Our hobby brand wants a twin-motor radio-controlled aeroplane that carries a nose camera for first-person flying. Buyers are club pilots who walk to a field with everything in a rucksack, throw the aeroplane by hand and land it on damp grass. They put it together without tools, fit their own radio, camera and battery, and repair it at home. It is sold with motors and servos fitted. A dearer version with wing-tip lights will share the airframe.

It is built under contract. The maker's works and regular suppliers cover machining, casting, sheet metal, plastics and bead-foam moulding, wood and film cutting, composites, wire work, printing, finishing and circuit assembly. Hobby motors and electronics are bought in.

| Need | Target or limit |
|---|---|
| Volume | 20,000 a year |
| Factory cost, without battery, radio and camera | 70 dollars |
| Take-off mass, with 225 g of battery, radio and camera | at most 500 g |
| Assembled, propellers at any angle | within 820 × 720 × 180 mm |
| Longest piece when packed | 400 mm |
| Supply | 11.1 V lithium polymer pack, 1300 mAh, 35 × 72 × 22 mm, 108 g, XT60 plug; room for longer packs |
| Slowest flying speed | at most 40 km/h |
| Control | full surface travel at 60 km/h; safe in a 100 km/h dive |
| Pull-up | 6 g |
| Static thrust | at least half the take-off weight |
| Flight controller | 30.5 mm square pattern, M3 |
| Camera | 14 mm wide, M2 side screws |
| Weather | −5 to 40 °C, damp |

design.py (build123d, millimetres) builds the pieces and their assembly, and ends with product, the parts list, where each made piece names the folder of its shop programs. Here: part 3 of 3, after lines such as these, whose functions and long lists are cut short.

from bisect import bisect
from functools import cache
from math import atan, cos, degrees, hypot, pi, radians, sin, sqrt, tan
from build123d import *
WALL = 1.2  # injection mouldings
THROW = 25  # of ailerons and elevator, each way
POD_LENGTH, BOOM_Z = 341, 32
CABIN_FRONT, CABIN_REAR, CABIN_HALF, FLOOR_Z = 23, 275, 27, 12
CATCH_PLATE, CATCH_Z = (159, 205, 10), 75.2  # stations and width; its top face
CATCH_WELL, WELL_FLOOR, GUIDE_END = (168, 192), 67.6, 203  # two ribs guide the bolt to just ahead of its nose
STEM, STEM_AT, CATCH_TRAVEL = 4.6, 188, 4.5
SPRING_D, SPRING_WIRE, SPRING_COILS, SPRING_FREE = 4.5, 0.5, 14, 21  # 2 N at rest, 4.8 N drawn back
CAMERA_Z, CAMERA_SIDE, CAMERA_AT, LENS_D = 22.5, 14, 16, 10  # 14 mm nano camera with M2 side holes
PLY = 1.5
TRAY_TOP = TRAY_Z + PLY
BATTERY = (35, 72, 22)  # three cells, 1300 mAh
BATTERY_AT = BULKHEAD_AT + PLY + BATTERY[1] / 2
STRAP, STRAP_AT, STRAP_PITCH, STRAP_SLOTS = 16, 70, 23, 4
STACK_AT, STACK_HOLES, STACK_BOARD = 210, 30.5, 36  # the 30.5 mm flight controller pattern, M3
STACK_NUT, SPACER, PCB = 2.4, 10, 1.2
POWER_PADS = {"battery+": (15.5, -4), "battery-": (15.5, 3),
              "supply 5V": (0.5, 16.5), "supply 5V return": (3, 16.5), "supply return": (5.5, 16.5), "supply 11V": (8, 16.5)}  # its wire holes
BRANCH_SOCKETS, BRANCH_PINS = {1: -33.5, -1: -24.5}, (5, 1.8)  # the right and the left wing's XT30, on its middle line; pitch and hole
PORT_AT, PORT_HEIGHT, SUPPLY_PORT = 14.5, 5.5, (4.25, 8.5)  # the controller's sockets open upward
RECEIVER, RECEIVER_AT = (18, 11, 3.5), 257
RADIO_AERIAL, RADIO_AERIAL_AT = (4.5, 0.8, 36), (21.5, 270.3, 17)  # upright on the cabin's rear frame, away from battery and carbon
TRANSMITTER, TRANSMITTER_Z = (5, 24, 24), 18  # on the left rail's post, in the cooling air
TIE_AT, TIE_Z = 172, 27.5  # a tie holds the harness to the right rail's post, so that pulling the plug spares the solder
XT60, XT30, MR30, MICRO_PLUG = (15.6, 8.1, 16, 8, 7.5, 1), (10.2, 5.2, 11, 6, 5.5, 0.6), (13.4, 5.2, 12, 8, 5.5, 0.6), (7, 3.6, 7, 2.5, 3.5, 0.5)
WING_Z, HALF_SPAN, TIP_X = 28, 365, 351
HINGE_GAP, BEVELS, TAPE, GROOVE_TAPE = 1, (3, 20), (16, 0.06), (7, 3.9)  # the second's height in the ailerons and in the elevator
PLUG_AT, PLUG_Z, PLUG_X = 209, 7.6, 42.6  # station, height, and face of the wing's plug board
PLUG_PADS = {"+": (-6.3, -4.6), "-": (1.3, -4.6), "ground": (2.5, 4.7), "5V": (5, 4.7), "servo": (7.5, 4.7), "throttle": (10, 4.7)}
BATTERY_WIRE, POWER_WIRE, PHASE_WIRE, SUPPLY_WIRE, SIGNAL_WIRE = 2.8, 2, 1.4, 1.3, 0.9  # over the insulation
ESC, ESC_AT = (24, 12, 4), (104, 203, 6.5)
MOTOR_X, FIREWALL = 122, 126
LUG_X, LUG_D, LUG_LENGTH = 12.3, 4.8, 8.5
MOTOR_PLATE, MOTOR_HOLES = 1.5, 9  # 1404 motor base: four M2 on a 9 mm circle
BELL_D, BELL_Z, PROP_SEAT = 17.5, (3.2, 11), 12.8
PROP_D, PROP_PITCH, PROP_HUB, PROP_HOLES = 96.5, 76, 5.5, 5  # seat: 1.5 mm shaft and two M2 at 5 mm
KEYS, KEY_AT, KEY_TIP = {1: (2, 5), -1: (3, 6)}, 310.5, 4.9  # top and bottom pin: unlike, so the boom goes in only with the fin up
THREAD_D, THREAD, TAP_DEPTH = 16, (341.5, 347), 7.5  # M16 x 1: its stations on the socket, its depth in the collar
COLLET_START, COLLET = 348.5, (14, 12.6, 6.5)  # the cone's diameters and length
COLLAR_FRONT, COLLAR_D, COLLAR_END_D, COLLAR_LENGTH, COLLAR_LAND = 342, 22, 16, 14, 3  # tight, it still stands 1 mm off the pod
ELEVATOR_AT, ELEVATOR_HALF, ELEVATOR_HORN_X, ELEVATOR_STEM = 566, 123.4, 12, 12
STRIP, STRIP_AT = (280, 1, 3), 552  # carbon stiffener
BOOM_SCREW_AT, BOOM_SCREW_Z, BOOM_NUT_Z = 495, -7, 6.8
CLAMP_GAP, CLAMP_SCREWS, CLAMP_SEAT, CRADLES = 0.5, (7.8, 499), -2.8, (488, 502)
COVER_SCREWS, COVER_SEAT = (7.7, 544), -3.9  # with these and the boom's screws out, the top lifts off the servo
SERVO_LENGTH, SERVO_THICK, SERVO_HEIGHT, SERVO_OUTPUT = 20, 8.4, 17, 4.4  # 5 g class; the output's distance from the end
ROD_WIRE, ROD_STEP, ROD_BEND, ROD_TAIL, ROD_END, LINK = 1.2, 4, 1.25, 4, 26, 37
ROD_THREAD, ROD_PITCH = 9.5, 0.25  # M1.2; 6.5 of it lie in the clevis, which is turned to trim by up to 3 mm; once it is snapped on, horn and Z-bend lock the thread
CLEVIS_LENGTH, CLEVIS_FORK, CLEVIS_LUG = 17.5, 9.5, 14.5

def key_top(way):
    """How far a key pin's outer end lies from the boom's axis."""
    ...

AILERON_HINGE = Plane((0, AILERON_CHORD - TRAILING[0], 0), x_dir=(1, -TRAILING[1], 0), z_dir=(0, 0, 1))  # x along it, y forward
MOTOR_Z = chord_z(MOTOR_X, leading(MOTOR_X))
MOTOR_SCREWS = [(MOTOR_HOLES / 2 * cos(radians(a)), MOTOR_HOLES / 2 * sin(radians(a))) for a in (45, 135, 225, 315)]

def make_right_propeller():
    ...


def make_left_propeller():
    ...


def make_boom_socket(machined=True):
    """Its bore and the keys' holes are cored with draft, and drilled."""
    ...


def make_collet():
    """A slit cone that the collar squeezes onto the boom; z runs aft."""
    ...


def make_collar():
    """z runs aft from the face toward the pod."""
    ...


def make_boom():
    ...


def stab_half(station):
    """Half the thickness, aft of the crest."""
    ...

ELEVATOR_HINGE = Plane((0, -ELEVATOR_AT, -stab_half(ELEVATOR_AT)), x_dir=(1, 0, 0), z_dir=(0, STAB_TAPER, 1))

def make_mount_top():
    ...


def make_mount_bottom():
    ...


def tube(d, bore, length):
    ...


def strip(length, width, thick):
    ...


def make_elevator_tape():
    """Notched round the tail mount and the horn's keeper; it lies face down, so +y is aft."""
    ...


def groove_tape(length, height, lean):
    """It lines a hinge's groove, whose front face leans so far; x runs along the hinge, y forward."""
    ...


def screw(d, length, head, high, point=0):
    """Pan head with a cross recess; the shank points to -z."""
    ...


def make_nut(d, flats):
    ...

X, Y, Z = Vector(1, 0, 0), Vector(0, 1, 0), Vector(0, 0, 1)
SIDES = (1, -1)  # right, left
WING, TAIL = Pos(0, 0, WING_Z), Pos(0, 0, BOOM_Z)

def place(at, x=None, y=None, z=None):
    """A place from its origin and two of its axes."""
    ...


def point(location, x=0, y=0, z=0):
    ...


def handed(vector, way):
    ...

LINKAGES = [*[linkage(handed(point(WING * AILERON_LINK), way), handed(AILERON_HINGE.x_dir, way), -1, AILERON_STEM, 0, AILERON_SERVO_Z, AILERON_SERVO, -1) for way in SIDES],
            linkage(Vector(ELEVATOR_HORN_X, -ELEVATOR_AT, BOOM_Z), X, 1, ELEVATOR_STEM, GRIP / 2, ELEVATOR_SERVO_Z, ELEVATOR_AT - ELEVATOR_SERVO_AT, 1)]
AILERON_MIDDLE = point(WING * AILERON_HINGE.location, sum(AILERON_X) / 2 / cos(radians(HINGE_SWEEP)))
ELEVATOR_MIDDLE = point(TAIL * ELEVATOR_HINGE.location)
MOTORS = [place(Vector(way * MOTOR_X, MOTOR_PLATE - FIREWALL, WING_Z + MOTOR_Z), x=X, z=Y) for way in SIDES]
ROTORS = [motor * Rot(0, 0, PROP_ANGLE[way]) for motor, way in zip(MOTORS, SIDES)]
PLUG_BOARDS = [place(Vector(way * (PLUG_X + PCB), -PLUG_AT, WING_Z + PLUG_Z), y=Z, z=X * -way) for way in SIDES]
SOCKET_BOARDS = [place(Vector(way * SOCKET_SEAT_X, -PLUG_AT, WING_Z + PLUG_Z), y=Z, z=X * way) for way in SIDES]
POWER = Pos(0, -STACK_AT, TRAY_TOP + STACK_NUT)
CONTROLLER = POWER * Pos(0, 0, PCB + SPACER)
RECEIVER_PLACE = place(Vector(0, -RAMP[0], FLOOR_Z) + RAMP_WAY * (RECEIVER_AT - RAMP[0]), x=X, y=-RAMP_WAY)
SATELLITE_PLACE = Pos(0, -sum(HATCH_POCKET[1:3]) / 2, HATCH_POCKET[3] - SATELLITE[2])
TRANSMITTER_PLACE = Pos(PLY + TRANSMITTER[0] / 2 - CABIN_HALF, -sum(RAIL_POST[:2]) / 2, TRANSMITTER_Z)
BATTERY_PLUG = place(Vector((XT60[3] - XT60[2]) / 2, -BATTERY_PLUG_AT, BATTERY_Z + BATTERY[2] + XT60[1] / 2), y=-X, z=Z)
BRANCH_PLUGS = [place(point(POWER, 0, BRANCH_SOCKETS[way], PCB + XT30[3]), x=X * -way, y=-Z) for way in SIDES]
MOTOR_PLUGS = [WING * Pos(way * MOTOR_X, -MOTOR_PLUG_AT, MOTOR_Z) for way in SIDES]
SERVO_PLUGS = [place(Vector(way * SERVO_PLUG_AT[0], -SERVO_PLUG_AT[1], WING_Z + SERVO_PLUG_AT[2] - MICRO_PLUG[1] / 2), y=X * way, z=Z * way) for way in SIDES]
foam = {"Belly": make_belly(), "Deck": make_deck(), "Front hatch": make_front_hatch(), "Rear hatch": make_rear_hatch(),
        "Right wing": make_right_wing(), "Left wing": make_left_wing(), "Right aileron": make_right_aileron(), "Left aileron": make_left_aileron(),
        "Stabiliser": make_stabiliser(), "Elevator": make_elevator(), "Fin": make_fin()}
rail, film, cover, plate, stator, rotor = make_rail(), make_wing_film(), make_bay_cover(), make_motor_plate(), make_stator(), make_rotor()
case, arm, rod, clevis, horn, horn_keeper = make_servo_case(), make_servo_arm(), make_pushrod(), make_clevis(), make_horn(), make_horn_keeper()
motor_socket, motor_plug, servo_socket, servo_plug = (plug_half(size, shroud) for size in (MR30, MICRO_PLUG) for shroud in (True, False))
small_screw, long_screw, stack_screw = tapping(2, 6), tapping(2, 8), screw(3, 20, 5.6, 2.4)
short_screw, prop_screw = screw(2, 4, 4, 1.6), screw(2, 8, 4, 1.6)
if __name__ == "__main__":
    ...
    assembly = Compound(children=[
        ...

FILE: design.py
        *[at * servo_plug for at in SERVO_PLUGS],  # Servo plug
        *[motor * Pos(0, 0, -MOTOR_PLATE) * plate for motor in MOTORS],  # Motor plate
        *[motor * Pos(way * LUG_X, 0, 0) * small_screw for motor in MOTORS for way in SIDES],  # Plate screw
        *[motor * stator for motor in MOTORS],  # Motor stator
        *[motor * Pos(x, y, -MOTOR_PLATE) * Rot(180, 0, 0) * short_screw for motor in MOTORS for x, y in MOTOR_SCREWS],  # Motor screw
        *[at * rotor for at in ROTORS],  # Motor bell
        ROTORS[0] * Pos(0, 0, PROP_SEAT) * make_right_propeller(),  # Right propeller-1
        ROTORS[1] * Pos(0, 0, PROP_SEAT) * make_left_propeller(),  # Left propeller-1
        *[at * Pos(way * PROP_HOLES / 2, 0, PROP_SEAT + PROP_HUB) * prop_screw for at in ROTORS for way in SIDES],  # Propeller screw
        TAIL * make_boom_socket(),  # Boom socket-1
        TAIL * Pos(0, -KEY_AT, KEY_TIP) * tube(KEYS[1][0], 0, KEYS[1][1]),  # Key pin-1
        TAIL * Pos(0, -KEY_AT, -key_top(-1)) * tube(KEYS[-1][0], 0, KEYS[-1][1]),  # Wide key pin-1
        place(Vector(0, -COLLET_START, BOOM_Z), x=X, z=-Y) * make_collet(),  # Collet-1
        place(Vector(0, -COLLAR_FRONT, BOOM_Z), x=X, z=-Y) * make_collar(),  # Collar-1
        TAIL * make_boom(),  # Boom-1
        TAIL * make_mount_top(),  # Tail mount top-1
        TAIL * make_mount_bottom(),  # Tail mount bottom-1
        TAIL * Pos(0, -BOOM_SCREW_AT, BOOM_SCREW_Z) * Rot(180, 0, 0) * screw(2, 16, 4, 1.6),  # Boom screw-1
        TAIL * Pos(0, -BOOM_SCREW_AT, BOOM_NUT_Z) * make_nut(2, 4),  # Boom nut-1
        *[TAIL * Pos(way * COVER_SCREWS[0], -COVER_SCREWS[1], COVER_SEAT - WALL) * Rot(180, 0, 0) * small_screw for way in SIDES],  # Mount screw
        *[TAIL * Pos(way * CLAMP_SCREWS[0], -CLAMP_SCREWS[1], CLAMP_SEAT) * Rot(180, 0, 0) * long_screw for way in SIDES],  # Clamp screw
        TAIL * foam["Stabiliser"],  # Stabiliser-1
        TAIL * Pos(0, -STRIP_AT, 0.2 - stab_half(STRIP_AT)) * strip(*STRIP),  # Stiffener-1
        TAIL * foam["Elevator"],  # Elevator-1
        place(ELEVATOR_MIDDLE, x=X, z=-ELEVATOR_HINGE.z_dir) * make_elevator_tape(),  # Elevator hinge-1
        place(ELEVATOR_MIDDLE, x=X, z=ELEVATOR_HINGE.z_dir) * groove_tape(2 * ELEVATOR_HALF - 2, GROOVE_TAPE[1], BEVELS[0] + 4),  # Elevator groove tape-1
        TAIL * foam["Fin"],  # Fin-1
        *[link["case"] * case for link in LINKAGES],  # Servo
        *[link["arm"] * arm for link in LINKAGES],  # Servo arm
        *[link["rod"] * rod for link in LINKAGES],  # Pushrod
        *[link["clevis"] * clevis for link in LINKAGES],  # Clevis
        *[link["horn"] * horn for link in LINKAGES],  # Horn
        *[link["keeper"] * horn_keeper for link in LINKAGES],  # Horn keeper
    ])

    GREY, PLASTIC, DARK, WHITE, BLACK = "#464646 plastic", "#505050 plastic", "#3a3a3a plastic", "#e8e8e8 plastic", "#1e1e1e plastic"
    SURFACES = [("right aileron", "Right aileron-1", "Right wing-1", ["Aileron hinge-1", "Aileron groove tape-1"]),
                ("left aileron", "Left aileron-1", "Left wing-1", ["Aileron hinge-2", "Aileron groove tape-2"]),
                ("elevator", "Elevator-1", "Stabiliser-1", ["Elevator hinge-1", "Elevator groove tape-1"])]
    HINGES = [*[(handed(AILERON_MIDDLE, way), handed(AILERON_HINGE.x_dir, way) * way) for way in SIDES], (ELEVATOR_MIDDLE, X)]
    HANDS = [("Right", 1, 1), ("Left", 2, -1)]  # name, number of its copies, way
    SERVO_TORQUE, SERVO_SPEED = (0.05, 0.1), 600
    SERVO_RATIOS = [(0.71, 1.12), (0.71, 1.12), (1.31, 1.59)]  # the least and the most that a servo turns for a degree of its surface
    VIDEO_SET = "video transmitter 5.8 GHz with heat sink and MMCX stub aerial, 5 V 0.4 A"
    SERVO_CORES, DATA_CORES = ("brown", "red", "orange"), ("black", "red", "yellow", "white")

    def made(name, material, finish, **more):
        return {name: {"folder": name.lower().replace(" ", "_"), "material": material, "finish": finish, **more}}

    def bought(name, what, finish, material, grams, **more):
        return {name: {"bought": what, "finish": finish, "material": material, "grams": grams, **more}}

    def tapped(d, pitch, *spans):
        return [{"male": False, "d": d, "pitch": pitch, "from": start, "to": end} for start, end in spans]

    def copies(name, *numbers):
        return [f"{name}-{n}" for n in numbers]

    def put(what, way=None, travel=30, **more):
        return {"put": [what] if isinstance(what, str) else what, **({"from": list(way), "travel": travel} if way is not None else {}), **more}

    def lead(d, colour, *points):
        """A wire through the points, all on the airframe."""
        points = [Vector(p) for p in points]
        ways = [(points[min(k + 1, len(points) - 1)] - p).normalized() + (p - points[max(k - 1, 0)]).normalized() if 0 < k < len(points) - 1
                else (points[1] - p if k == 0 else p - points[-2]) for k, p in enumerate(points)]
        return {"d": d, "finish": f"{colour} plastic", "through": [["airframe", list(p), list(w.normalized())] for p, w in zip(points, ways)]}

    def ribbon(colours, across, *points):
        """Signal wires side by side."""
        return [lead(SIGNAL_WIRE, colour, *[Vector(p) + across * (SIGNAL_WIRE * (k - (len(colours) - 1) / 2)) for p in points]) for k, colour in enumerate(colours)]

    def spot(x, station, z):
        return Vector(x, -station, z)

    def port(x, y, up=0):
        """Where a lead leaves its plug on the controller."""
        return point(CONTROLLER, x, y, PCB + PORT_HEIGHT + up)

    BRANCH_WAYS = {  # from a socket board over the controller to its XT30: x, station, z
        (1, "+"): [(25, 202.7, 32.8), (21.5, 203, 39), (17.5, 204.5, 45), (9.5, 210, 47.5), (6.5, 221, 47.5), (6, 233, 47.8), (3.6, 241.3, 44.6)],
        (1, "-"): [(25, 209.6, 32.8), (22, 207.8, 39), (18.5, 208.3, 46), (12, 214, 48.3), (9.5, 224, 48), (9, 238, 48.5), (4.5, 246, 48.5), (-1.2, 245, 44.6)],
        (-1, "+"): [(-25, 215.3, 32.8), (-21.5, 215.5, 39), (-17.5, 217, 45), (-11, 222.5, 47.8), (-6, 229, 47.6), (-3, 233.6, 43.6)],
        (-1, "-"): [(-25, 208.4, 32.8), (-21.5, 210.2, 39), (-17, 211.5, 45), (-8, 216, 47.5), (-1, 224, 47.8), (2, 232.4, 45)]}

    def wing_leads(n, way):
        """From the power board and the controller, through the wing plug, to one wing's motor and servo."""
        at = lambda x, station, z: spot(way * x, station, WING_Z + z)
        plug = lambda name, out=0: point(PLUG_BOARDS[n - 1], *PLUG_PADS[name], -out)
        socket = lambda name, out=0: point(SOCKET_BOARDS[n - 1], -PLUG_PADS[name][0], PLUG_PADS[name][1], -out)
        esc_in, esc_out, esc_z, servo = ESC_AT[0] - ESC[0] / 2, ESC_AT[0] + ESC[0] / 2, ESC_AT[2] + ESC[2] / 2, LINKAGES[n - 1]["case"]
        leads = []
        for pole, colour, apart in (("+", "red", -1), ("-", "black", 1)):
            station = PLUG_AT - 3 + 2 * apart * way
            leads.append(lead(POWER_WIRE, colour, socket(pole), *[spot(*p) for p in BRANCH_WAYS[way, pole]], point(BRANCH_PLUGS[n - 1], apart * BRANCH_PINS[0] / 2, -XT30[2])))
            leads.append(lead(POWER_WIRE, colour, plug(pole), plug(pole, 5), at(64, station, 3.5), at(78, station - 3, 6), at(esc_in, station - 4, esc_z)))
        for k, (name, colour) in enumerate(zip(("ground", "5V", "servo", "throttle"), (*SERVO_CORES, "white"))):
            above = lambda out, up: port(way * (PORT_AT + out), socket(name).Y + STACK_AT, up)
            leads.append(lead(SIGNAL_WIRE, colour, above(0, 0), above(1.5, 4.6), above(6, 6), socket(name, 4), socket(name)))
            if name == "throttle":
                leads.append(lead(SIGNAL_WIRE, colour, plug(name), plug(name, 2.5), at(52, PLUG_AT + 8.5 * way, 9.4), at(60, PLUG_AT + 6 * way, 8), at(78, 208 + way, 8.2), at(esc_in, ESC_AT[1] + 4.5, esc_z)))
            else:
                off, exit_z = SIGNAL_WIRE * (k - 1), 2 * way
                inline = lambda along: point(SERVO_PLUGS[n - 1], off, along)
                leads.append(lead(SIGNAL_WIRE, colour, plug(name), plug(name, 2.5), at(58, PLUG_AT + (3.5 + off) * way, 7.4), at(76, 212.5 + off, 4.6), at(90, 210.5 + off, 4.6),
                                  at(110, 207 + off, 4.8), at(128, 206 + off, 4.8), inline(-MICRO_PLUG[2] - 4), inline(-MICRO_PLUG[2])))
                leads.append(lead(SIGNAL_WIRE, colour, inline(MICRO_PLUG[3]), at(163, 206 + off, 4.2), point(servo, -25 - off, -SERVO_OUTPUT - 2.8, exit_z), point(servo, -19 - off, -SERVO_OUTPUT, exit_z)))
        for k in (-1, 0, 1):  # the loop behind the speed controller pays out 45 mm when the motor's plug is drawn forward
            off, x = 1.5 * k, MOTOR_X + 1.5 * k
            pin = lambda along: point(MOTOR_PLUGS[n - 1], way * 3.5 * k, along)
            leads.append(lead(PHASE_WIRE, "black", at(esc_out, ESC_AT[1] - off, esc_z), at(126 + 0.7 * off, 206 - 0.7 * off, 8.5), at(130.5 + off, 216, 8), at(127 + 0.7 * off, 229 + 0.7 * off, 6),
                              at(117 - 0.7 * off, 229 + 0.7 * off, 3.5), at(114.5 - off, 219, 2.4), at(MOTOR_X - 2 - off, 205, 2.2), at(MOTOR_X - off, 194, 2.4), at(MOTOR_X - off, 174, 2.8),
                              point(MOTOR_PLUGS[n - 1], -way * 3.5 * k, -MR30[2] - 3, -0.3), point(MOTOR_PLUGS[n - 1], -way * 3.5 * k, -MR30[2])))
            leads.append(lead(PHASE_WIRE, "black", pin(MR30[3]), at(MOTOR_X + 2.6 * k, 135.5, MOTOR_Z - 3), at(x, FIREWALL + 3, MOTOR_Z - 7.8), at(x, FIREWALL - 0.6, MOTOR_Z - 8), at(x, FIREWALL - 3.2, MOTOR_Z - 6.6)))
        return leads

    def pod_leads():
        leads = []
        for pole, colour, way in (("+", "red", -1), ("-", "black", 1)):
            off = way * (BATTERY_WIRE + 0.1) / 2
            plug = lambda ahead, aside=0: point(BATTERY_PLUG, 3.6 * way - aside, ahead)
            tied = lambda aft: spot(CABIN_HALF - PLY - BATTERY_WIRE / 2 - 0.05, TIE_AT + aft, TIE_Z - way * BATTERY_WIRE / 2)
            pad_at, level = point(POWER, *POWER_PADS["battery" + pole], PCB), plug(0).Z
            leads.append(lead(BATTERY_WIRE, colour, spot(off - 3, BATTERY_AT + BATTERY[1] / 2, 32), spot(off - 3, 116, 33), spot(off / 2 - 11, 129 + off, 38), spot(-22 - off / 2, 126 + off, 43),
                              spot(-26.5 - off, 114, level), spot(-24.5 - 1.3 * off, 100 - 1.5 * off, level), plug(XT60[3] + 4, 0.8), plug(XT60[3])))
            leads.append(lead(BATTERY_WIRE, colour, plug(-XT60[2]), plug(-XT60[2] - 4, 0.8), spot(25.5 + 1.3 * off, 100 - 1.5 * off, level), spot(28.5 + off, 116, 41 - off), spot(26 + off / 2, 136, 31 - off),
                              spot(23.5, 154, TIE_Z - off), tied(-3), tied(3), spot(23.3, 192, 26.6 - off), pad_at + Vector(6 - off / 2, 7.5, 5 - off), pad_at))
        for (x, y), colour in zip(list(POWER_PADS.values())[2:], ("red", "black", "black", "yellow")):
            leads.append(lead(SUPPLY_WIRE, colour, point(POWER, x, y, PCB), spot(x, 190.7, 26), spot(x, 190, 36), spot(x, 192.5, 42), spot(x, 198.5, 42.6), port(x, SUPPLY_PORT[1])))
        leads += ribbon(DATA_CORES, X, point(RECEIVER_PLACE, 6.5, RECEIVER[1] / 2, 2), spot(9, 250, 22), spot(10, 243, 33), spot(9, 232, 41.5), port(7, -PORT_AT - 1.8, 3.8), port(6.5, -PORT_AT))
        leads.append(lead(1.1, "black", point(RECEIVER_PLACE, 6.5, -RECEIVER[1] / 2, 2), spot(9, 266, 23), spot(14, 266, 31), spot(19, 267.5, 34.5),
                          spot(RADIO_AERIAL_AT[0], RADIO_AERIAL_AT[1] - 0.4, RADIO_AERIAL_AT[2] + RADIO_AERIAL[2] / 2)))
        leads += ribbon(DATA_CORES, X, point(SATELLITE_PLACE, -9, -7), spot(-10, 244, 49), spot(-13, 256, 45), spot(-15, 263, 38), spot(-15, 255, 32), spot(-14, 241, 37), spot(-11.5, 231.5, 41),
                        port(-8, -PORT_AT - 1.8, 3.4), port(-7.3, -PORT_AT))
        leads += ribbon(DATA_CORES, X, point(TRANSMITTER_PLACE, 0.5, -TRANSMITTER[1] / 2, 22), spot(-20, 184, 41), spot(-13, 189, 43), port(-8, PORT_AT + 1.8, 4), port(-7.3, PORT_AT))
        leads += ribbon(DATA_CORES[:3], Z, spot(0, CAMERA_AT + 5.5, CAMERA_Z), spot(-3, 24.6, CAMERA_Z), spot(-9, 24.8, 23), spot(-15.5, 24.8, 24), spot(-19.2, 28.5, 25), spot(-20.5, 44, 26), spot(-22, 72, 28),
                        spot(-21, 135, 30), spot(-19.3, 154, 32), spot(-19.3, 172, 37), spot(-12, 182, 41.5), spot(-4.5, 189, 43.5), port(-2.8, PORT_AT + 1.5, 4.4), port(-2.5, PORT_AT, 0.9))
        leads += ribbon(SERVO_CORES, Z, point(LINKAGES[2]["case"], -14, SERVO_LENGTH - SERVO_OUTPUT, -2), spot(-2.8, 509, BOOM_Z + 0.3), spot(-2.8, 502, BOOM_Z), spot(-2.8, 440, BOOM_Z), spot(-2.8, 310, BOOM_Z),
                        spot(-2.8, 290, BOOM_Z), spot(-7.5, 252, 36), spot(-7.5, 237, 41), spot(-4.5, 229, 43), port(-2.3, -PORT_AT - 0.8, 3.8), port(-2, -PORT_AT, 0.9))
        return leads

    def linkage_steps(n, up):
        """The clevis is screwed onto its rod, and its jaws are sprung over the horn."""
        link = LINKAGES[n - 1]
        return [put(f"Horn-{n}", Z * up), put(f"Horn keeper-{n}", Z * -up), put(f"Pushrod-{n}", in_place="threaded"), put(f"Clevis-{n}", -link["rod way"], 25)]

    def wing_steps(name, n, way):
        """Root plug, speed controller and the sockets for motor and servo are soldered into one loom on the bench, and laid into the open bays."""
        return [{"group": f"{name} root", "steps": [put(f"Plug board-{n}"), put(f"Wing plug-{n}", X * -way), put(f"{name} root fitting-1", X * -way)]},
                {"group": f"{name} motor", "steps": [put([f"Motor stator-{n}", f"Motor bell-{n}"]), put(f"Motor plate-{n}", -Y), put(copies("Motor screw", *range(4 * n - 3, 4 * n + 1)), -Y)]},
                {"group": f"{name} wing", "steps": [
                    put(f"{name} wing-1"), put(f"Spar sleeve-{n}", -Z), put(f"@{name} root", X * -way, 50), put([f"Speed controller-{n}", f"Motor socket-{n}", f"Servo socket-{n}"], -Z),
                    put(f"{name} nacelle-1", Y, 60), put(f"{name} tip lens-1", X * way), put(f"Motor plug-{n}", Y, 40), put(f"@{name} motor", Y), put(copies("Plate screw", 2 * n - 1, 2 * n), Y),
                    put(f"Wing film-{n}", -Z), put([f"Servo-{n}", f"Servo arm-{n}"], -Z), put(f"Servo plug-{n}", path=[[5 * way, 0, 0], [0, 0, -20]]), put(f"Bay cover-{n}", -Z),
                    put(f"{name} aileron-1", Z), put(f"Aileron hinge-{n}", -Z), put(f"Aileron groove tape-{n}", Z), *linkage_steps(n, -1)]},
                {"group": f"{name} socket board", "steps": [put(f"Socket board-{n}"), put(f"Wing socket-{n}", X * way)]}]

    product = {
        "name": "T1 Ranger twin-motor FPV aeroplane",
        "yearly": 20000,
        "balances": True,
        "pieces": {
            **{k: v for name in foam for k, v in made(name, "foam", GREY).items()},  # EPP beads, fused by steam in the mould
            **{k: v for name in ("Front scoop", "Rear scoop", "Right nacelle", "Left nacelle", "Catch housing", "Catch slider", "Catch bolt", "Catch keeper", "Tail mount top", "Tail mount bottom")
               for k, v in made(name, "PC-ABS", PLASTIC).items()},
            **{k: v for name in ("Belly band", "Camera mount", "Right root fitting", "Left root fitting", "Right root socket", "Left root socket") for k, v in made(name, "PC-ABS", DARK).items()},
            **{k: v for name in ("Rail", "Battery tray", "Board tray", "Bulkhead") for k, v in made(name, "plywood", "plywood").items()},
            **{k: v for name in ("Power board", "Plug board", "Socket board") for k, v in made(name, "FR4", "green plastic").items()},

            **{k: v for name in ("Horn", "Horn keeper") for k, v in made(name, "PA6", WHITE).items()},
            **bought("Clevis", "nylon snap clevis M1.2, pin 1.5", WHITE, "PA6", 0.3, flexible=True, threads=tapped(ROD_WIRE, ROD_PITCH, ([0, CLEVIS_LENGTH, 0], [0, CLEVIS_FORK - 1.5, 0]))),
            **made("Right tip lens", "PC", "#585858 plastic"), **made("Left tip lens", "PC", "#585858 plastic"), **made("Bay cover", "PC", DARK), **made("Wing film", "PC", GREY),
            **made("Boom socket", "PA6", BLACK, threads=[{"male": True, "d": THREAD_D, "pitch": 1, "from": [0, -THREAD[0], 0], "to": [0, -THREAD[1], 0]}]),
            **made("Collet", "PA6", BLACK, flexible=True),
            **made("Collar", "aluminium 6061-T6", "#e0301e anodised", threads=tapped(THREAD_D, 1, ([0, 0, 0], [0, 0, TAP_DEPTH]))),
            **made("Motor plate", "aluminium 5052-H32", "#1e1e1e anodised"), **made("Catch spring", "stainless steel 304", "stainless steel"),
            **made("Pushrod", "stainless steel 304", "stainless steel",
                   threads=[{"male": True, "d": ROD_WIRE, "pitch": ROD_PITCH, "from": [ROD_STEP / 2, -ROD_END, 0], "to": [ROD_STEP / 2, ROD_THREAD - ROD_END, 0]}]),
            **bought("Boom", "carbon fibre tube 11 x 10 x 200", "#383838 plastic", "carbon fibre", 4.9),  # its supplier cuts the key notches and the screw's hole
            **bought("Spar", "carbon fibre rod 4 x 320", BLACK, "carbon fibre", 6.2),
            **bought("Spar sleeve", "carbon fibre tube 5.5 x 4.2 x 113", BLACK, "carbon fibre", 1.7),
            **bought("Stiffener", "carbon fibre strip 3 x 1 x 280", BLACK, "carbon fibre", 1.3),
            # The tapes are laid in contact glue on primed foam.
            **bought("Aileron hinge", "hinge tape 16 x 0.06", DARK, "PET", 0.31, flexible=True), **bought("Elevator hinge", "hinge tape 16 x 0.06, long", DARK, "PET", 0.32, flexible=True),
            **bought("Aileron groove tape", "hinge tape 15 x 0.06", DARK, "PET", 0.29, flexible=True), **bought("Elevator groove tape", "hinge tape 9 x 0.06", DARK, "PET", 0.2, flexible=True),
            # 10 A is the motor's burst rating; it stands open in its propeller's wash, which cools it.
            **bought("Motor stator", "brushless motor 1404, 3700 rpm/V, 11.1 V, 10 A", "#2a2a2a paint", "aluminium", 5.5, threads=tapped(2, 0.4, *[([x, y, 0], [x, y, 2.6]) for x, y in MOTOR_SCREWS])),
            **bought("Motor bell", "brushless motor 1404, 3700 rpm/V, 11.1 V, 10 A", "steel", "steel", 3.8,
                     threads=tapped(2, 0.4, *[([way * PROP_HOLES / 2, 0, PROP_SEAT], [way * PROP_HOLES / 2, 0, BELL_Z[1] - 1.4]) for way in SIDES])),
            **bought("Right propeller", "propeller 3830, two blades, anticlockwise", "#606060 plastic", "PC", 1.2), **bought("Left propeller", "propeller 3830, two blades, clockwise", "#606060 plastic", "PC", 1.2),
            **bought("Speed controller", "brushless speed controller 20 A, 2 to 4 cells, with brake, stall and low-voltage cut-off", BLACK, "plastic", 4),
            **bought("Servo", "digital micro servo 5 g, 5 V", BLACK, "plastic", 4.6), **bought("Servo arm", "digital micro servo 5 g, 5 V", WHITE, "plastic", 0.4),
            **bought("Branch socket", "XT30 connector pair, 15 A", "yellow plastic", "PA6", 0.9), **bought("Branch plug", "XT30 connector pair, 15 A", "yellow plastic", "PA6", 0.8),
            **bought("Motor socket", "MR30 three-pole connector pair, 15 A", BLACK, "PA6", 1.1), **bought("Motor plug", "MR30 three-pole connector pair, 15 A", BLACK, "PA6", 1.1),
            **bought("Servo socket", "three-pole connector pair 1.25 mm, 1 A", WHITE, "PA6", 0.15), **bought("Servo plug", "three-pole connector pair 1.25 mm, 1 A", WHITE, "PA6", 0.08),
            **bought("Wing plug", "pin header 2 x 8, 2.54 mm, 3 A a pin", BLACK, "brass", 0.9), **bought("Wing socket", "header socket 2 x 8, 2.54 mm, 3 A a pin", BLACK, "brass", 1.2),
            **bought("Battery", "lithium polymer battery 11.1 V 1300 mAh 30 C", "#b8483c plastic", "plastic", 108),
            **bought("Battery pad", "self-adhesive hook-and-loop tape 10 mm", "black fabric", "fabric", 0.6, flexible=True),
            **bought("Battery strap", "hook-and-loop strap 16 mm", "black fabric", "fabric", 1.5, flexible=True), **bought("Cable tie", "cable tie 2.5 mm", BLACK, "PA6", 0.15, flexible=True),
            **bought("Battery plug", "XT60 connector pair, 30 A", "yellow plastic", "PA6", 3.3), **bought("Harness plug", "XT60 connector pair, 30 A", "yellow plastic", "PA6", 3.5),
            **bought("Flight controller", "flight controller 36 x 36 with gyro, barometer, 5 V 2 A regulator and separate servo rail, 11.1 V 0.15 A", "#20304a plastic", "FR4", 8),
            **bought("Receiver", "radio receiver 2.4 GHz, 5 V 0.1 A", BLACK, "plastic", 1.5), **bought("Radio aerial", "self-adhesive dipole aerial 2.4 GHz with U.FL lead", BLACK, "plastic", 0.4),
            **bought("Video transmitter", VIDEO_SET, BLACK, "plastic", 5), **bought("Video aerial", VIDEO_SET, BLACK, "plastic", 0.8),
            **bought("Satellite receiver", "satellite receiver, 5 V 0.05 A", "#c8c0b0 plastic", "plastic", 6),
            **bought("Camera", "FPV nano camera 14 mm, 5 V 0.1 A", BLACK, "plastic", 3.5,
                     threads=tapped(2, 0.4, *[([way * CAMERA_SIDE / 2, 0, 0], [way * (CAMERA_SIDE / 2 - 3.5), 0, 0]) for way in SIDES])),
            **bought("Spacer", "nylon spacer 5 x 3.2 x 10", BLACK, "PA6", 0.13),
            **bought("Key pin", "grooved pin DIN 1473 2 x 5", "steel", "steel", 0.12), **bought("Wide key pin", "grooved pin DIN 1473 3 x 6", "steel", "steel", 0.33),
            **bought("Stack screw", "nylon pan head screw M3 x 20", BLACK, "PA6", 0.22, threads=[{"male": True, "d": 3, "pitch": 0.5, "from": [0, 0, 0], "to": [0, 0, -20]}]),
            **bought("Stack nut", "nylon nut M3", BLACK, "PA6", 0.05, threads=tapped(3, 0.5, ([0, 0, 0], [0, 0, 2.4]))),
            **{name: {"bought": size} for name, size in {
                "Camera screw": "ISO7045 M2x4", "Motor screw": "ISO7045 M2x4", "Propeller screw": "ISO7045 M2x8",
                "Board screw": "TAPPING 2x6", "Plate screw": "TAPPING 2x6", "Mount screw": "TAPPING 2x6", "Catch screw": "TAPPING 2x8",
                "Boom screw": "ISO7045 M2x16", "Boom nut": "ISO4032 M2", "Clamp screw": "TAPPING 2x8"}.items()},
        },
        "bodies": {
            "airframe": [],
            **{f"{name.lower()} propeller": [f"Motor bell-{n}", f"{name} propeller-1", *copies("Propeller screw", 2 * n - 1, 2 * n)] for name, n, _ in HANDS},
            **{name: [surface, f"Horn-{n}", f"Horn keeper-{n}"] for n, (name, surface, *_) in enumerate(SURFACES, 1)},
            **{f"{name} arm": [f"Servo arm-{n}"] for n, (name, *_) in enumerate(SURFACES, 1)},
            **{f"{name} rod": [f"Pushrod-{n}", f"Clevis-{n}"] for n, (name, *_) in enumerate(SURFACES, 1)},
            "catch": ["Catch slider-1", "Catch bolt-1", "Catch screw-1"],
            "collar": ["Collar-1"],
        },
        "joins": [
            *[[piece, "Belly-1", "glue"] for piece in ("Deck-1", "Belly band-1", "Camera mount-1", "Rail-1", "Rail-2", "Right root socket-1", "Left root socket-1", "Boom socket-1", "Bulkhead-1")],
            # These four, the speed controllers and the servo sockets sit on double-sided tape; camera mount, servos and bay covers take a glue that peels
            ["Receiver-1", "Belly-1", "glue"], ["Radio aerial-1", "Deck-1", "glue"], ["Video transmitter-1", "Rail-2", "glue"], ["Satellite receiver-1", "Rear hatch-1", "glue"],
            *[[piece, "Battery tray-1", "glue"] for piece in ("Bulkhead-1", "Battery pad-1", "Battery pad-2")],
            *[[piece, "Deck-1", "glue"] for piece in ("Front scoop-1", "Rear scoop-1", "Camera mount-1", "Right root socket-1", "Left root socket-1", "Boom socket-1")],
            *[[tray, side_rail, "glue"] for tray in ("Battery tray-1", "Board tray-1") for side_rail in ("Rail-1", "Rail-2")],
            ["Catch housing-1", "Front hatch-1", "glue"], ["Catch keeper-1", "Rear hatch-1", "glue"],
            # The hatches do more than rest: tongues and lugs lie under the deck, and the catch bolts the front one to the rear one
            ["Front hatch-1", "Deck-1", "rests"], ["Rear hatch-1", "Deck-1", "rests"],
            # The strap closes on its own hooks and loops, the tie by its ratchet, and the plug pair lies loose on the pack, between its leads
            ["Battery strap-1", "Battery-1", "tie"], ["Battery strap-1", "Battery tray-1", "tie"], ["Cable tie-1", "Rail-1", "tie"], ["Harness plug-1", "Battery-1", "rests"],
            *[join for name, n, _ in HANDS for join in (
                *[[piece, f"{name} wing-1", "glue"] for piece in (f"{name} root fitting-1", f"{name} nacelle-1", f"{name} tip lens-1", f"Spar sleeve-{n}", f"Speed controller-{n}", f"Servo-{n}",
                                                                  f"Servo socket-{n}", f"Bay cover-{n}", f"Wing film-{n}")],
                [f"Motor socket-{n}", f"{name} wing-1", "clamp"], [f"Branch socket-{n}", "Power board-1", "solder"],
                [f"Plug board-{n}", f"{name} root fitting-1", "glue"], [f"Wing plug-{n}", f"Plug board-{n}", "solder"], [f"Wing socket-{n}", f"Socket board-{n}", "solder"],
                [f"{name} root fitting-1", f"{name} root socket-1", "snap"])],
            ["Key pin-1", "Boom socket-1", "press"], ["Wide key pin-1", "Boom socket-1", "press"],
            ["Collet-1", "Boom-1", "clamp"], *[["Boom-1", half, "clamp"] for half in ("Tail mount top-1", "Tail mount bottom-1")], ["Fin-1", "Tail mount top-1", "glue"],
            *[[piece, "Stabiliser-1", "glue"] for piece in ("Tail mount bottom-1", "Stiffener-1", "Servo-3")],
            *[join for n, (_, surface, fixed, tapes) in enumerate(SURFACES, 1) for join in (
                *[[ply, foam_side, "glue"] for ply in tapes for foam_side in (fixed, surface)], [f"Horn-{n}", surface, "glue"], [f"Horn keeper-{n}", f"Horn-{n}", "snap"])],
        ],
        "joints": [
            *[{"name": f"{name.lower()} propeller", "type": "hinge", "on": "airframe", "moves": f"{name.lower()} propeller", "at": list(point(MOTORS[n - 1], z=6)), "axis": [0, 1, 0]} for name, n, _ in HANDS],
            *[joint for (name, _, _, tapes), (middle, axis), link in zip(SURFACES, HINGES, LINKAGES) for joint in (
                {"name": name, "type": "hinge", "on": "airframe", "moves": name, "at": list(middle), "axis": list(axis), "range": [-THROW, THROW], "flexes": tapes[0]},
                {"name": f"{name} servo", "type": "hinge", "on": "airframe", "moves": f"{name} arm", "at": list(link["axis"]), "axis": list(axis)},
                {"name": f"{name} rod", "type": "hinge", "on": f"{name} arm", "moves": f"{name} rod", "at": list(link["eye"]), "axis": list(axis)})],
            {"name": "catch", "type": "slide", "on": "airframe", "moves": "catch", "at": [0, -STEM_AT, CATCH_Z], "axis": [0, 1, 0], "range": [0, CATCH_TRAVEL]},
            {"name": "collar", "type": "screw", "on": "airframe", "moves": "collar", "at": [0, -COLLAR_FRONT, BOOM_Z], "axis": [0, -1, 0], "pitch": 1,
             "range": [0, 360 * (THREAD[1] - COLLAR_FRONT)], "comes_out": True, "holds_by": ["Collar-1", "Collet-1"]},
        ],
        "loops": [{"between": [f"{name} rod", name], "at": list(link["hole"]), "axis": list(axis)} for (name, *_), (_, axis), link in zip(SURFACES, HINGES, LINKAGES)],
        "slings": [[tapes[1], "airframe", name] for name, _, _, tapes in SURFACES],  # each groove tape is fast to both sides, and folds with the hinge
        "stops": [{"joint": "catch", "at": at, "between": ["Catch slider-1", "Catch housing-1"]} for at in (0, CATCH_TRAVEL)],
        "springs": [{"copy": "Catch spring-1", "from": ["airframe", [0, -CATCH_WELL[0], WELL_FLOOR + SPRING_D / 2]], "to": ["catch", [0, STEM / 2 - STEM_AT, WELL_FLOOR + SPRING_D / 2]]}],
        "drives": [
            # 2.6 mN m an ampere, at 7 A and 10 A; 27,000 rpm under the propeller's load
            *[{"joint": f"{name.lower()} propeller", "by": [f"Motor stator-{n}", f"Motor bell-{n}"], "rated": 0.018, "peak": 0.026, "speed": 162000} for name, n, _ in HANDS],
            *[{"joint": name, "by": [f"Servo-{n}", f"Servo arm-{n}"], "rated": round(SERVO_TORQUE[0] * least, 3), "peak": round(SERVO_TORQUE[1] * least, 3), "speed": round(SERVO_SPEED / most)}
              for n, ((name, *_), (least, most)) in enumerate(zip(SURFACES, SERVO_RATIOS), 1)],
        ],
        # Battery, radio and camera together may weigh 225 g; the tray bears that at 6 g.
        "tools": [{"on": "Battery tray-1", "at": [0, -STRAP_AT, TRAY_TOP], "payload_kg": 0.225}],
        "carries": [{"on": ["Battery tray-1"], "newtons": 13}],
        # 11.1 V, 22 A peak: battery, XT60 plug (pulling it is the stop), 16 AWG, power board. Its four branches have a fuse each, so a fault in one leaves the others alive.
        # 11.1 V, 10 A to each wing (11 A on a full pack): 15 A fuse, XT30 plug (15 A), 18 AWG (16 A), six pins a pole (18 A). Each speed controller (20 A) feeds its motor over three phase wires
        #   and an MR30 plug (15 A) and reads the rotor's place from them; it brakes the propeller for landing, and stops when the rotor is blocked, when its throttle
        #   signal fails, and at 3.2 V a cell. The pack is taken out and charged on a balancing charger.
        # 5 V, 3 A, for the servos alone (3 x 0.8 A stalled = 2.4 A): 2 A fuse (1.4 A drawn), the power board's step-down converter, two 22 AWG cores to the controller's servo rail;
        #   from there four cores to each wing socket (5 V, ground, servo, throttle), three to each servo, and one to each speed controller (it returns by the motor's ground).
        # 11.1 V, 0.6 A to the flight controller: 1.5 A fuse, two 22 AWG cores. It senses the battery there, and its own regulator (5 V, 2 A) carries 0.95 A: itself 0.3,
        #   radio receiver 0.1, satellite receiver 0.05 and video transmitter 0.4 over four cores each, camera 0.1 over three. A coaxial lead joins the radio to its aerial.
        "cables": [*pod_leads(), *wing_leads(1, 1), *wing_leads(2, -1)],
        "order": [
            *wing_steps(*HANDS[0]), *wing_steps(*HANDS[1]),
            {"group": "frame", "steps": [
                put("Board tray-1"), put(copies("Stack screw", 1, 2, 3, 4), -Z), put(copies("Stack nut", 1, 2, 3, 4), Z),
                put("Rail-1", X), put("Battery tray-1", -X, 60), put("Rail-2", -X), put("Bulkhead-1", Y), put(copies("Battery pad", 1, 2), Z)]},
            {"group": "boom socket", "steps": [put("Boom socket-1"), put("Key pin-1", Z), put("Wide key pin-1", -Z)]},
            {"group": "camera", "steps": [put("Camera mount-1"), put("Camera-1", -Y), put("Camera screw-1", X), put("Camera screw-2", -X)]},
            {"group": "front hatch", "steps": [put("Front hatch-1"), put("Catch housing-1", Z), put("Catch spring-1", Z), put("Catch slider-1", Z), put("Catch bolt-1", -Z), put("Catch screw-1", -Z)]},
            {"group": "rear hatch", "steps": [put("Rear hatch-1"), put("Catch keeper-1", Y), put("Satellite receiver-1", -Z)]},
            {"group": "power board", "steps": [put("Power board-1"), put(copies("Branch socket", 1, 2), Z)]},
            {"group": "tail", "steps": [
                put("Stabiliser-1"), put("Stiffener-1", -Z), put("Elevator-1", Z), put("Elevator hinge-1", -Z), put("Elevator groove tape-1", Z),
                put("Tail mount bottom-1", -Z), put(["Servo-3", "Servo arm-3"], Z),
                put("Tail mount top-1", Z), put(copies("Mount screw", 1, 2), -Z), *linkage_steps(3, 1),
                put("Boom-1", Y, 40), put("Boom nut-1", Z), put("Boom screw-1", -Z), put(copies("Clamp screw", 1, 2), -Z), put("Fin-1", Z)]},
            put("Belly-1"), put("Belly band-1", -Z), put("@frame", Z, 60), put(["Right root socket-1", "Left root socket-1"], Z), put("@boom socket", Z), put("Deck-1", Z, 60),
            put(["Front scoop-1", "Rear scoop-1"], Z), put("@camera", Y),
            # From here on nothing is glued shut or soldered. Each socket board has its two leads on it, and their plugs go ahead through its well;
            # the power board has its battery and supply leads. Unplugged, each board comes out the way it went in.
            *[step for name, n, way in HANDS for step in (put(f"@{name} socket board", X * way), put(copies("Board screw", 2 * n - 1, 2 * n), X * way))],
            put("Receiver-1", path=[[0, 0, 10], [0, 16, 0], [0, 0, 50]]), put("Radio aerial-1", path=[[0, 3, 1], [-8, 20, 0], [0, 0, 60]]),
            put("Video transmitter-1", path=[[6, 0, 0], [0, 0, 60]]), put("Video aerial-1", Z, 40),
            put("@power board", Z, 60), put("Cable tie-1", in_place="tied"), put(copies("Spacer", 1, 2, 3, 4), Z, 60), put("Flight controller-1", Z, 60), put(copies("Stack nut", 5, 6, 7, 8), Z, 60),
            put(copies("Branch plug", 1, 2), Z, 50),
            # Collet and collar hang loose until the boom is in, and the collar is then screwed tight by hand
            put("Collet-1", -Y), put("Collar-1", -Y), put("@tail", -Y, 60), put("Spar-1", X, 220), put("@Right wing", X, 150), put("@Left wing", -X, 150),
            # The harness plug hangs over the pod's side while the pack goes in or out.
            put("Battery-1", path=[[0, 0, 0.5], [0, -37, 0], [0, 0, 70]]), put("Battery strap-1", in_place="tied"), put(["Battery plug-1", "Harness plug-1"], Z, 70),
            put("@rear hatch", path=[[0, 16, 0], [0, 0, 40]]),
            # The hatch swings down on its tongue, and the keeper pushes the bolt back as it closes
            put("@front hatch", path=[[0, -10, 0], [0, 0, 40]], turn={"at": [0, -58, 59], "axis": [1, 0, 0], "angle": -12}),
            put(["Right propeller-1", "Left propeller-1"], Y), put(copies("Propeller screw", 1, 2, 3, 4), Y),
        ],
        "show": [{"move": {"right propeller": -360 * turns, "left propeller": 360 * turns, "right aileron": roll * THROW, "left aileron": -roll * THROW, "elevator": pitch * THROW},
                  "seconds": 1, "steady": True} for turns, roll, pitch in ((2, 0, 0), (6, 1, 0), (10, -1, 0), (14, 0, -1), (18, 0, 1), (20, 0, 0))],
        "spec": {"size": [730, 645, 140], "grams": 500, "volts": 11.1},
    }
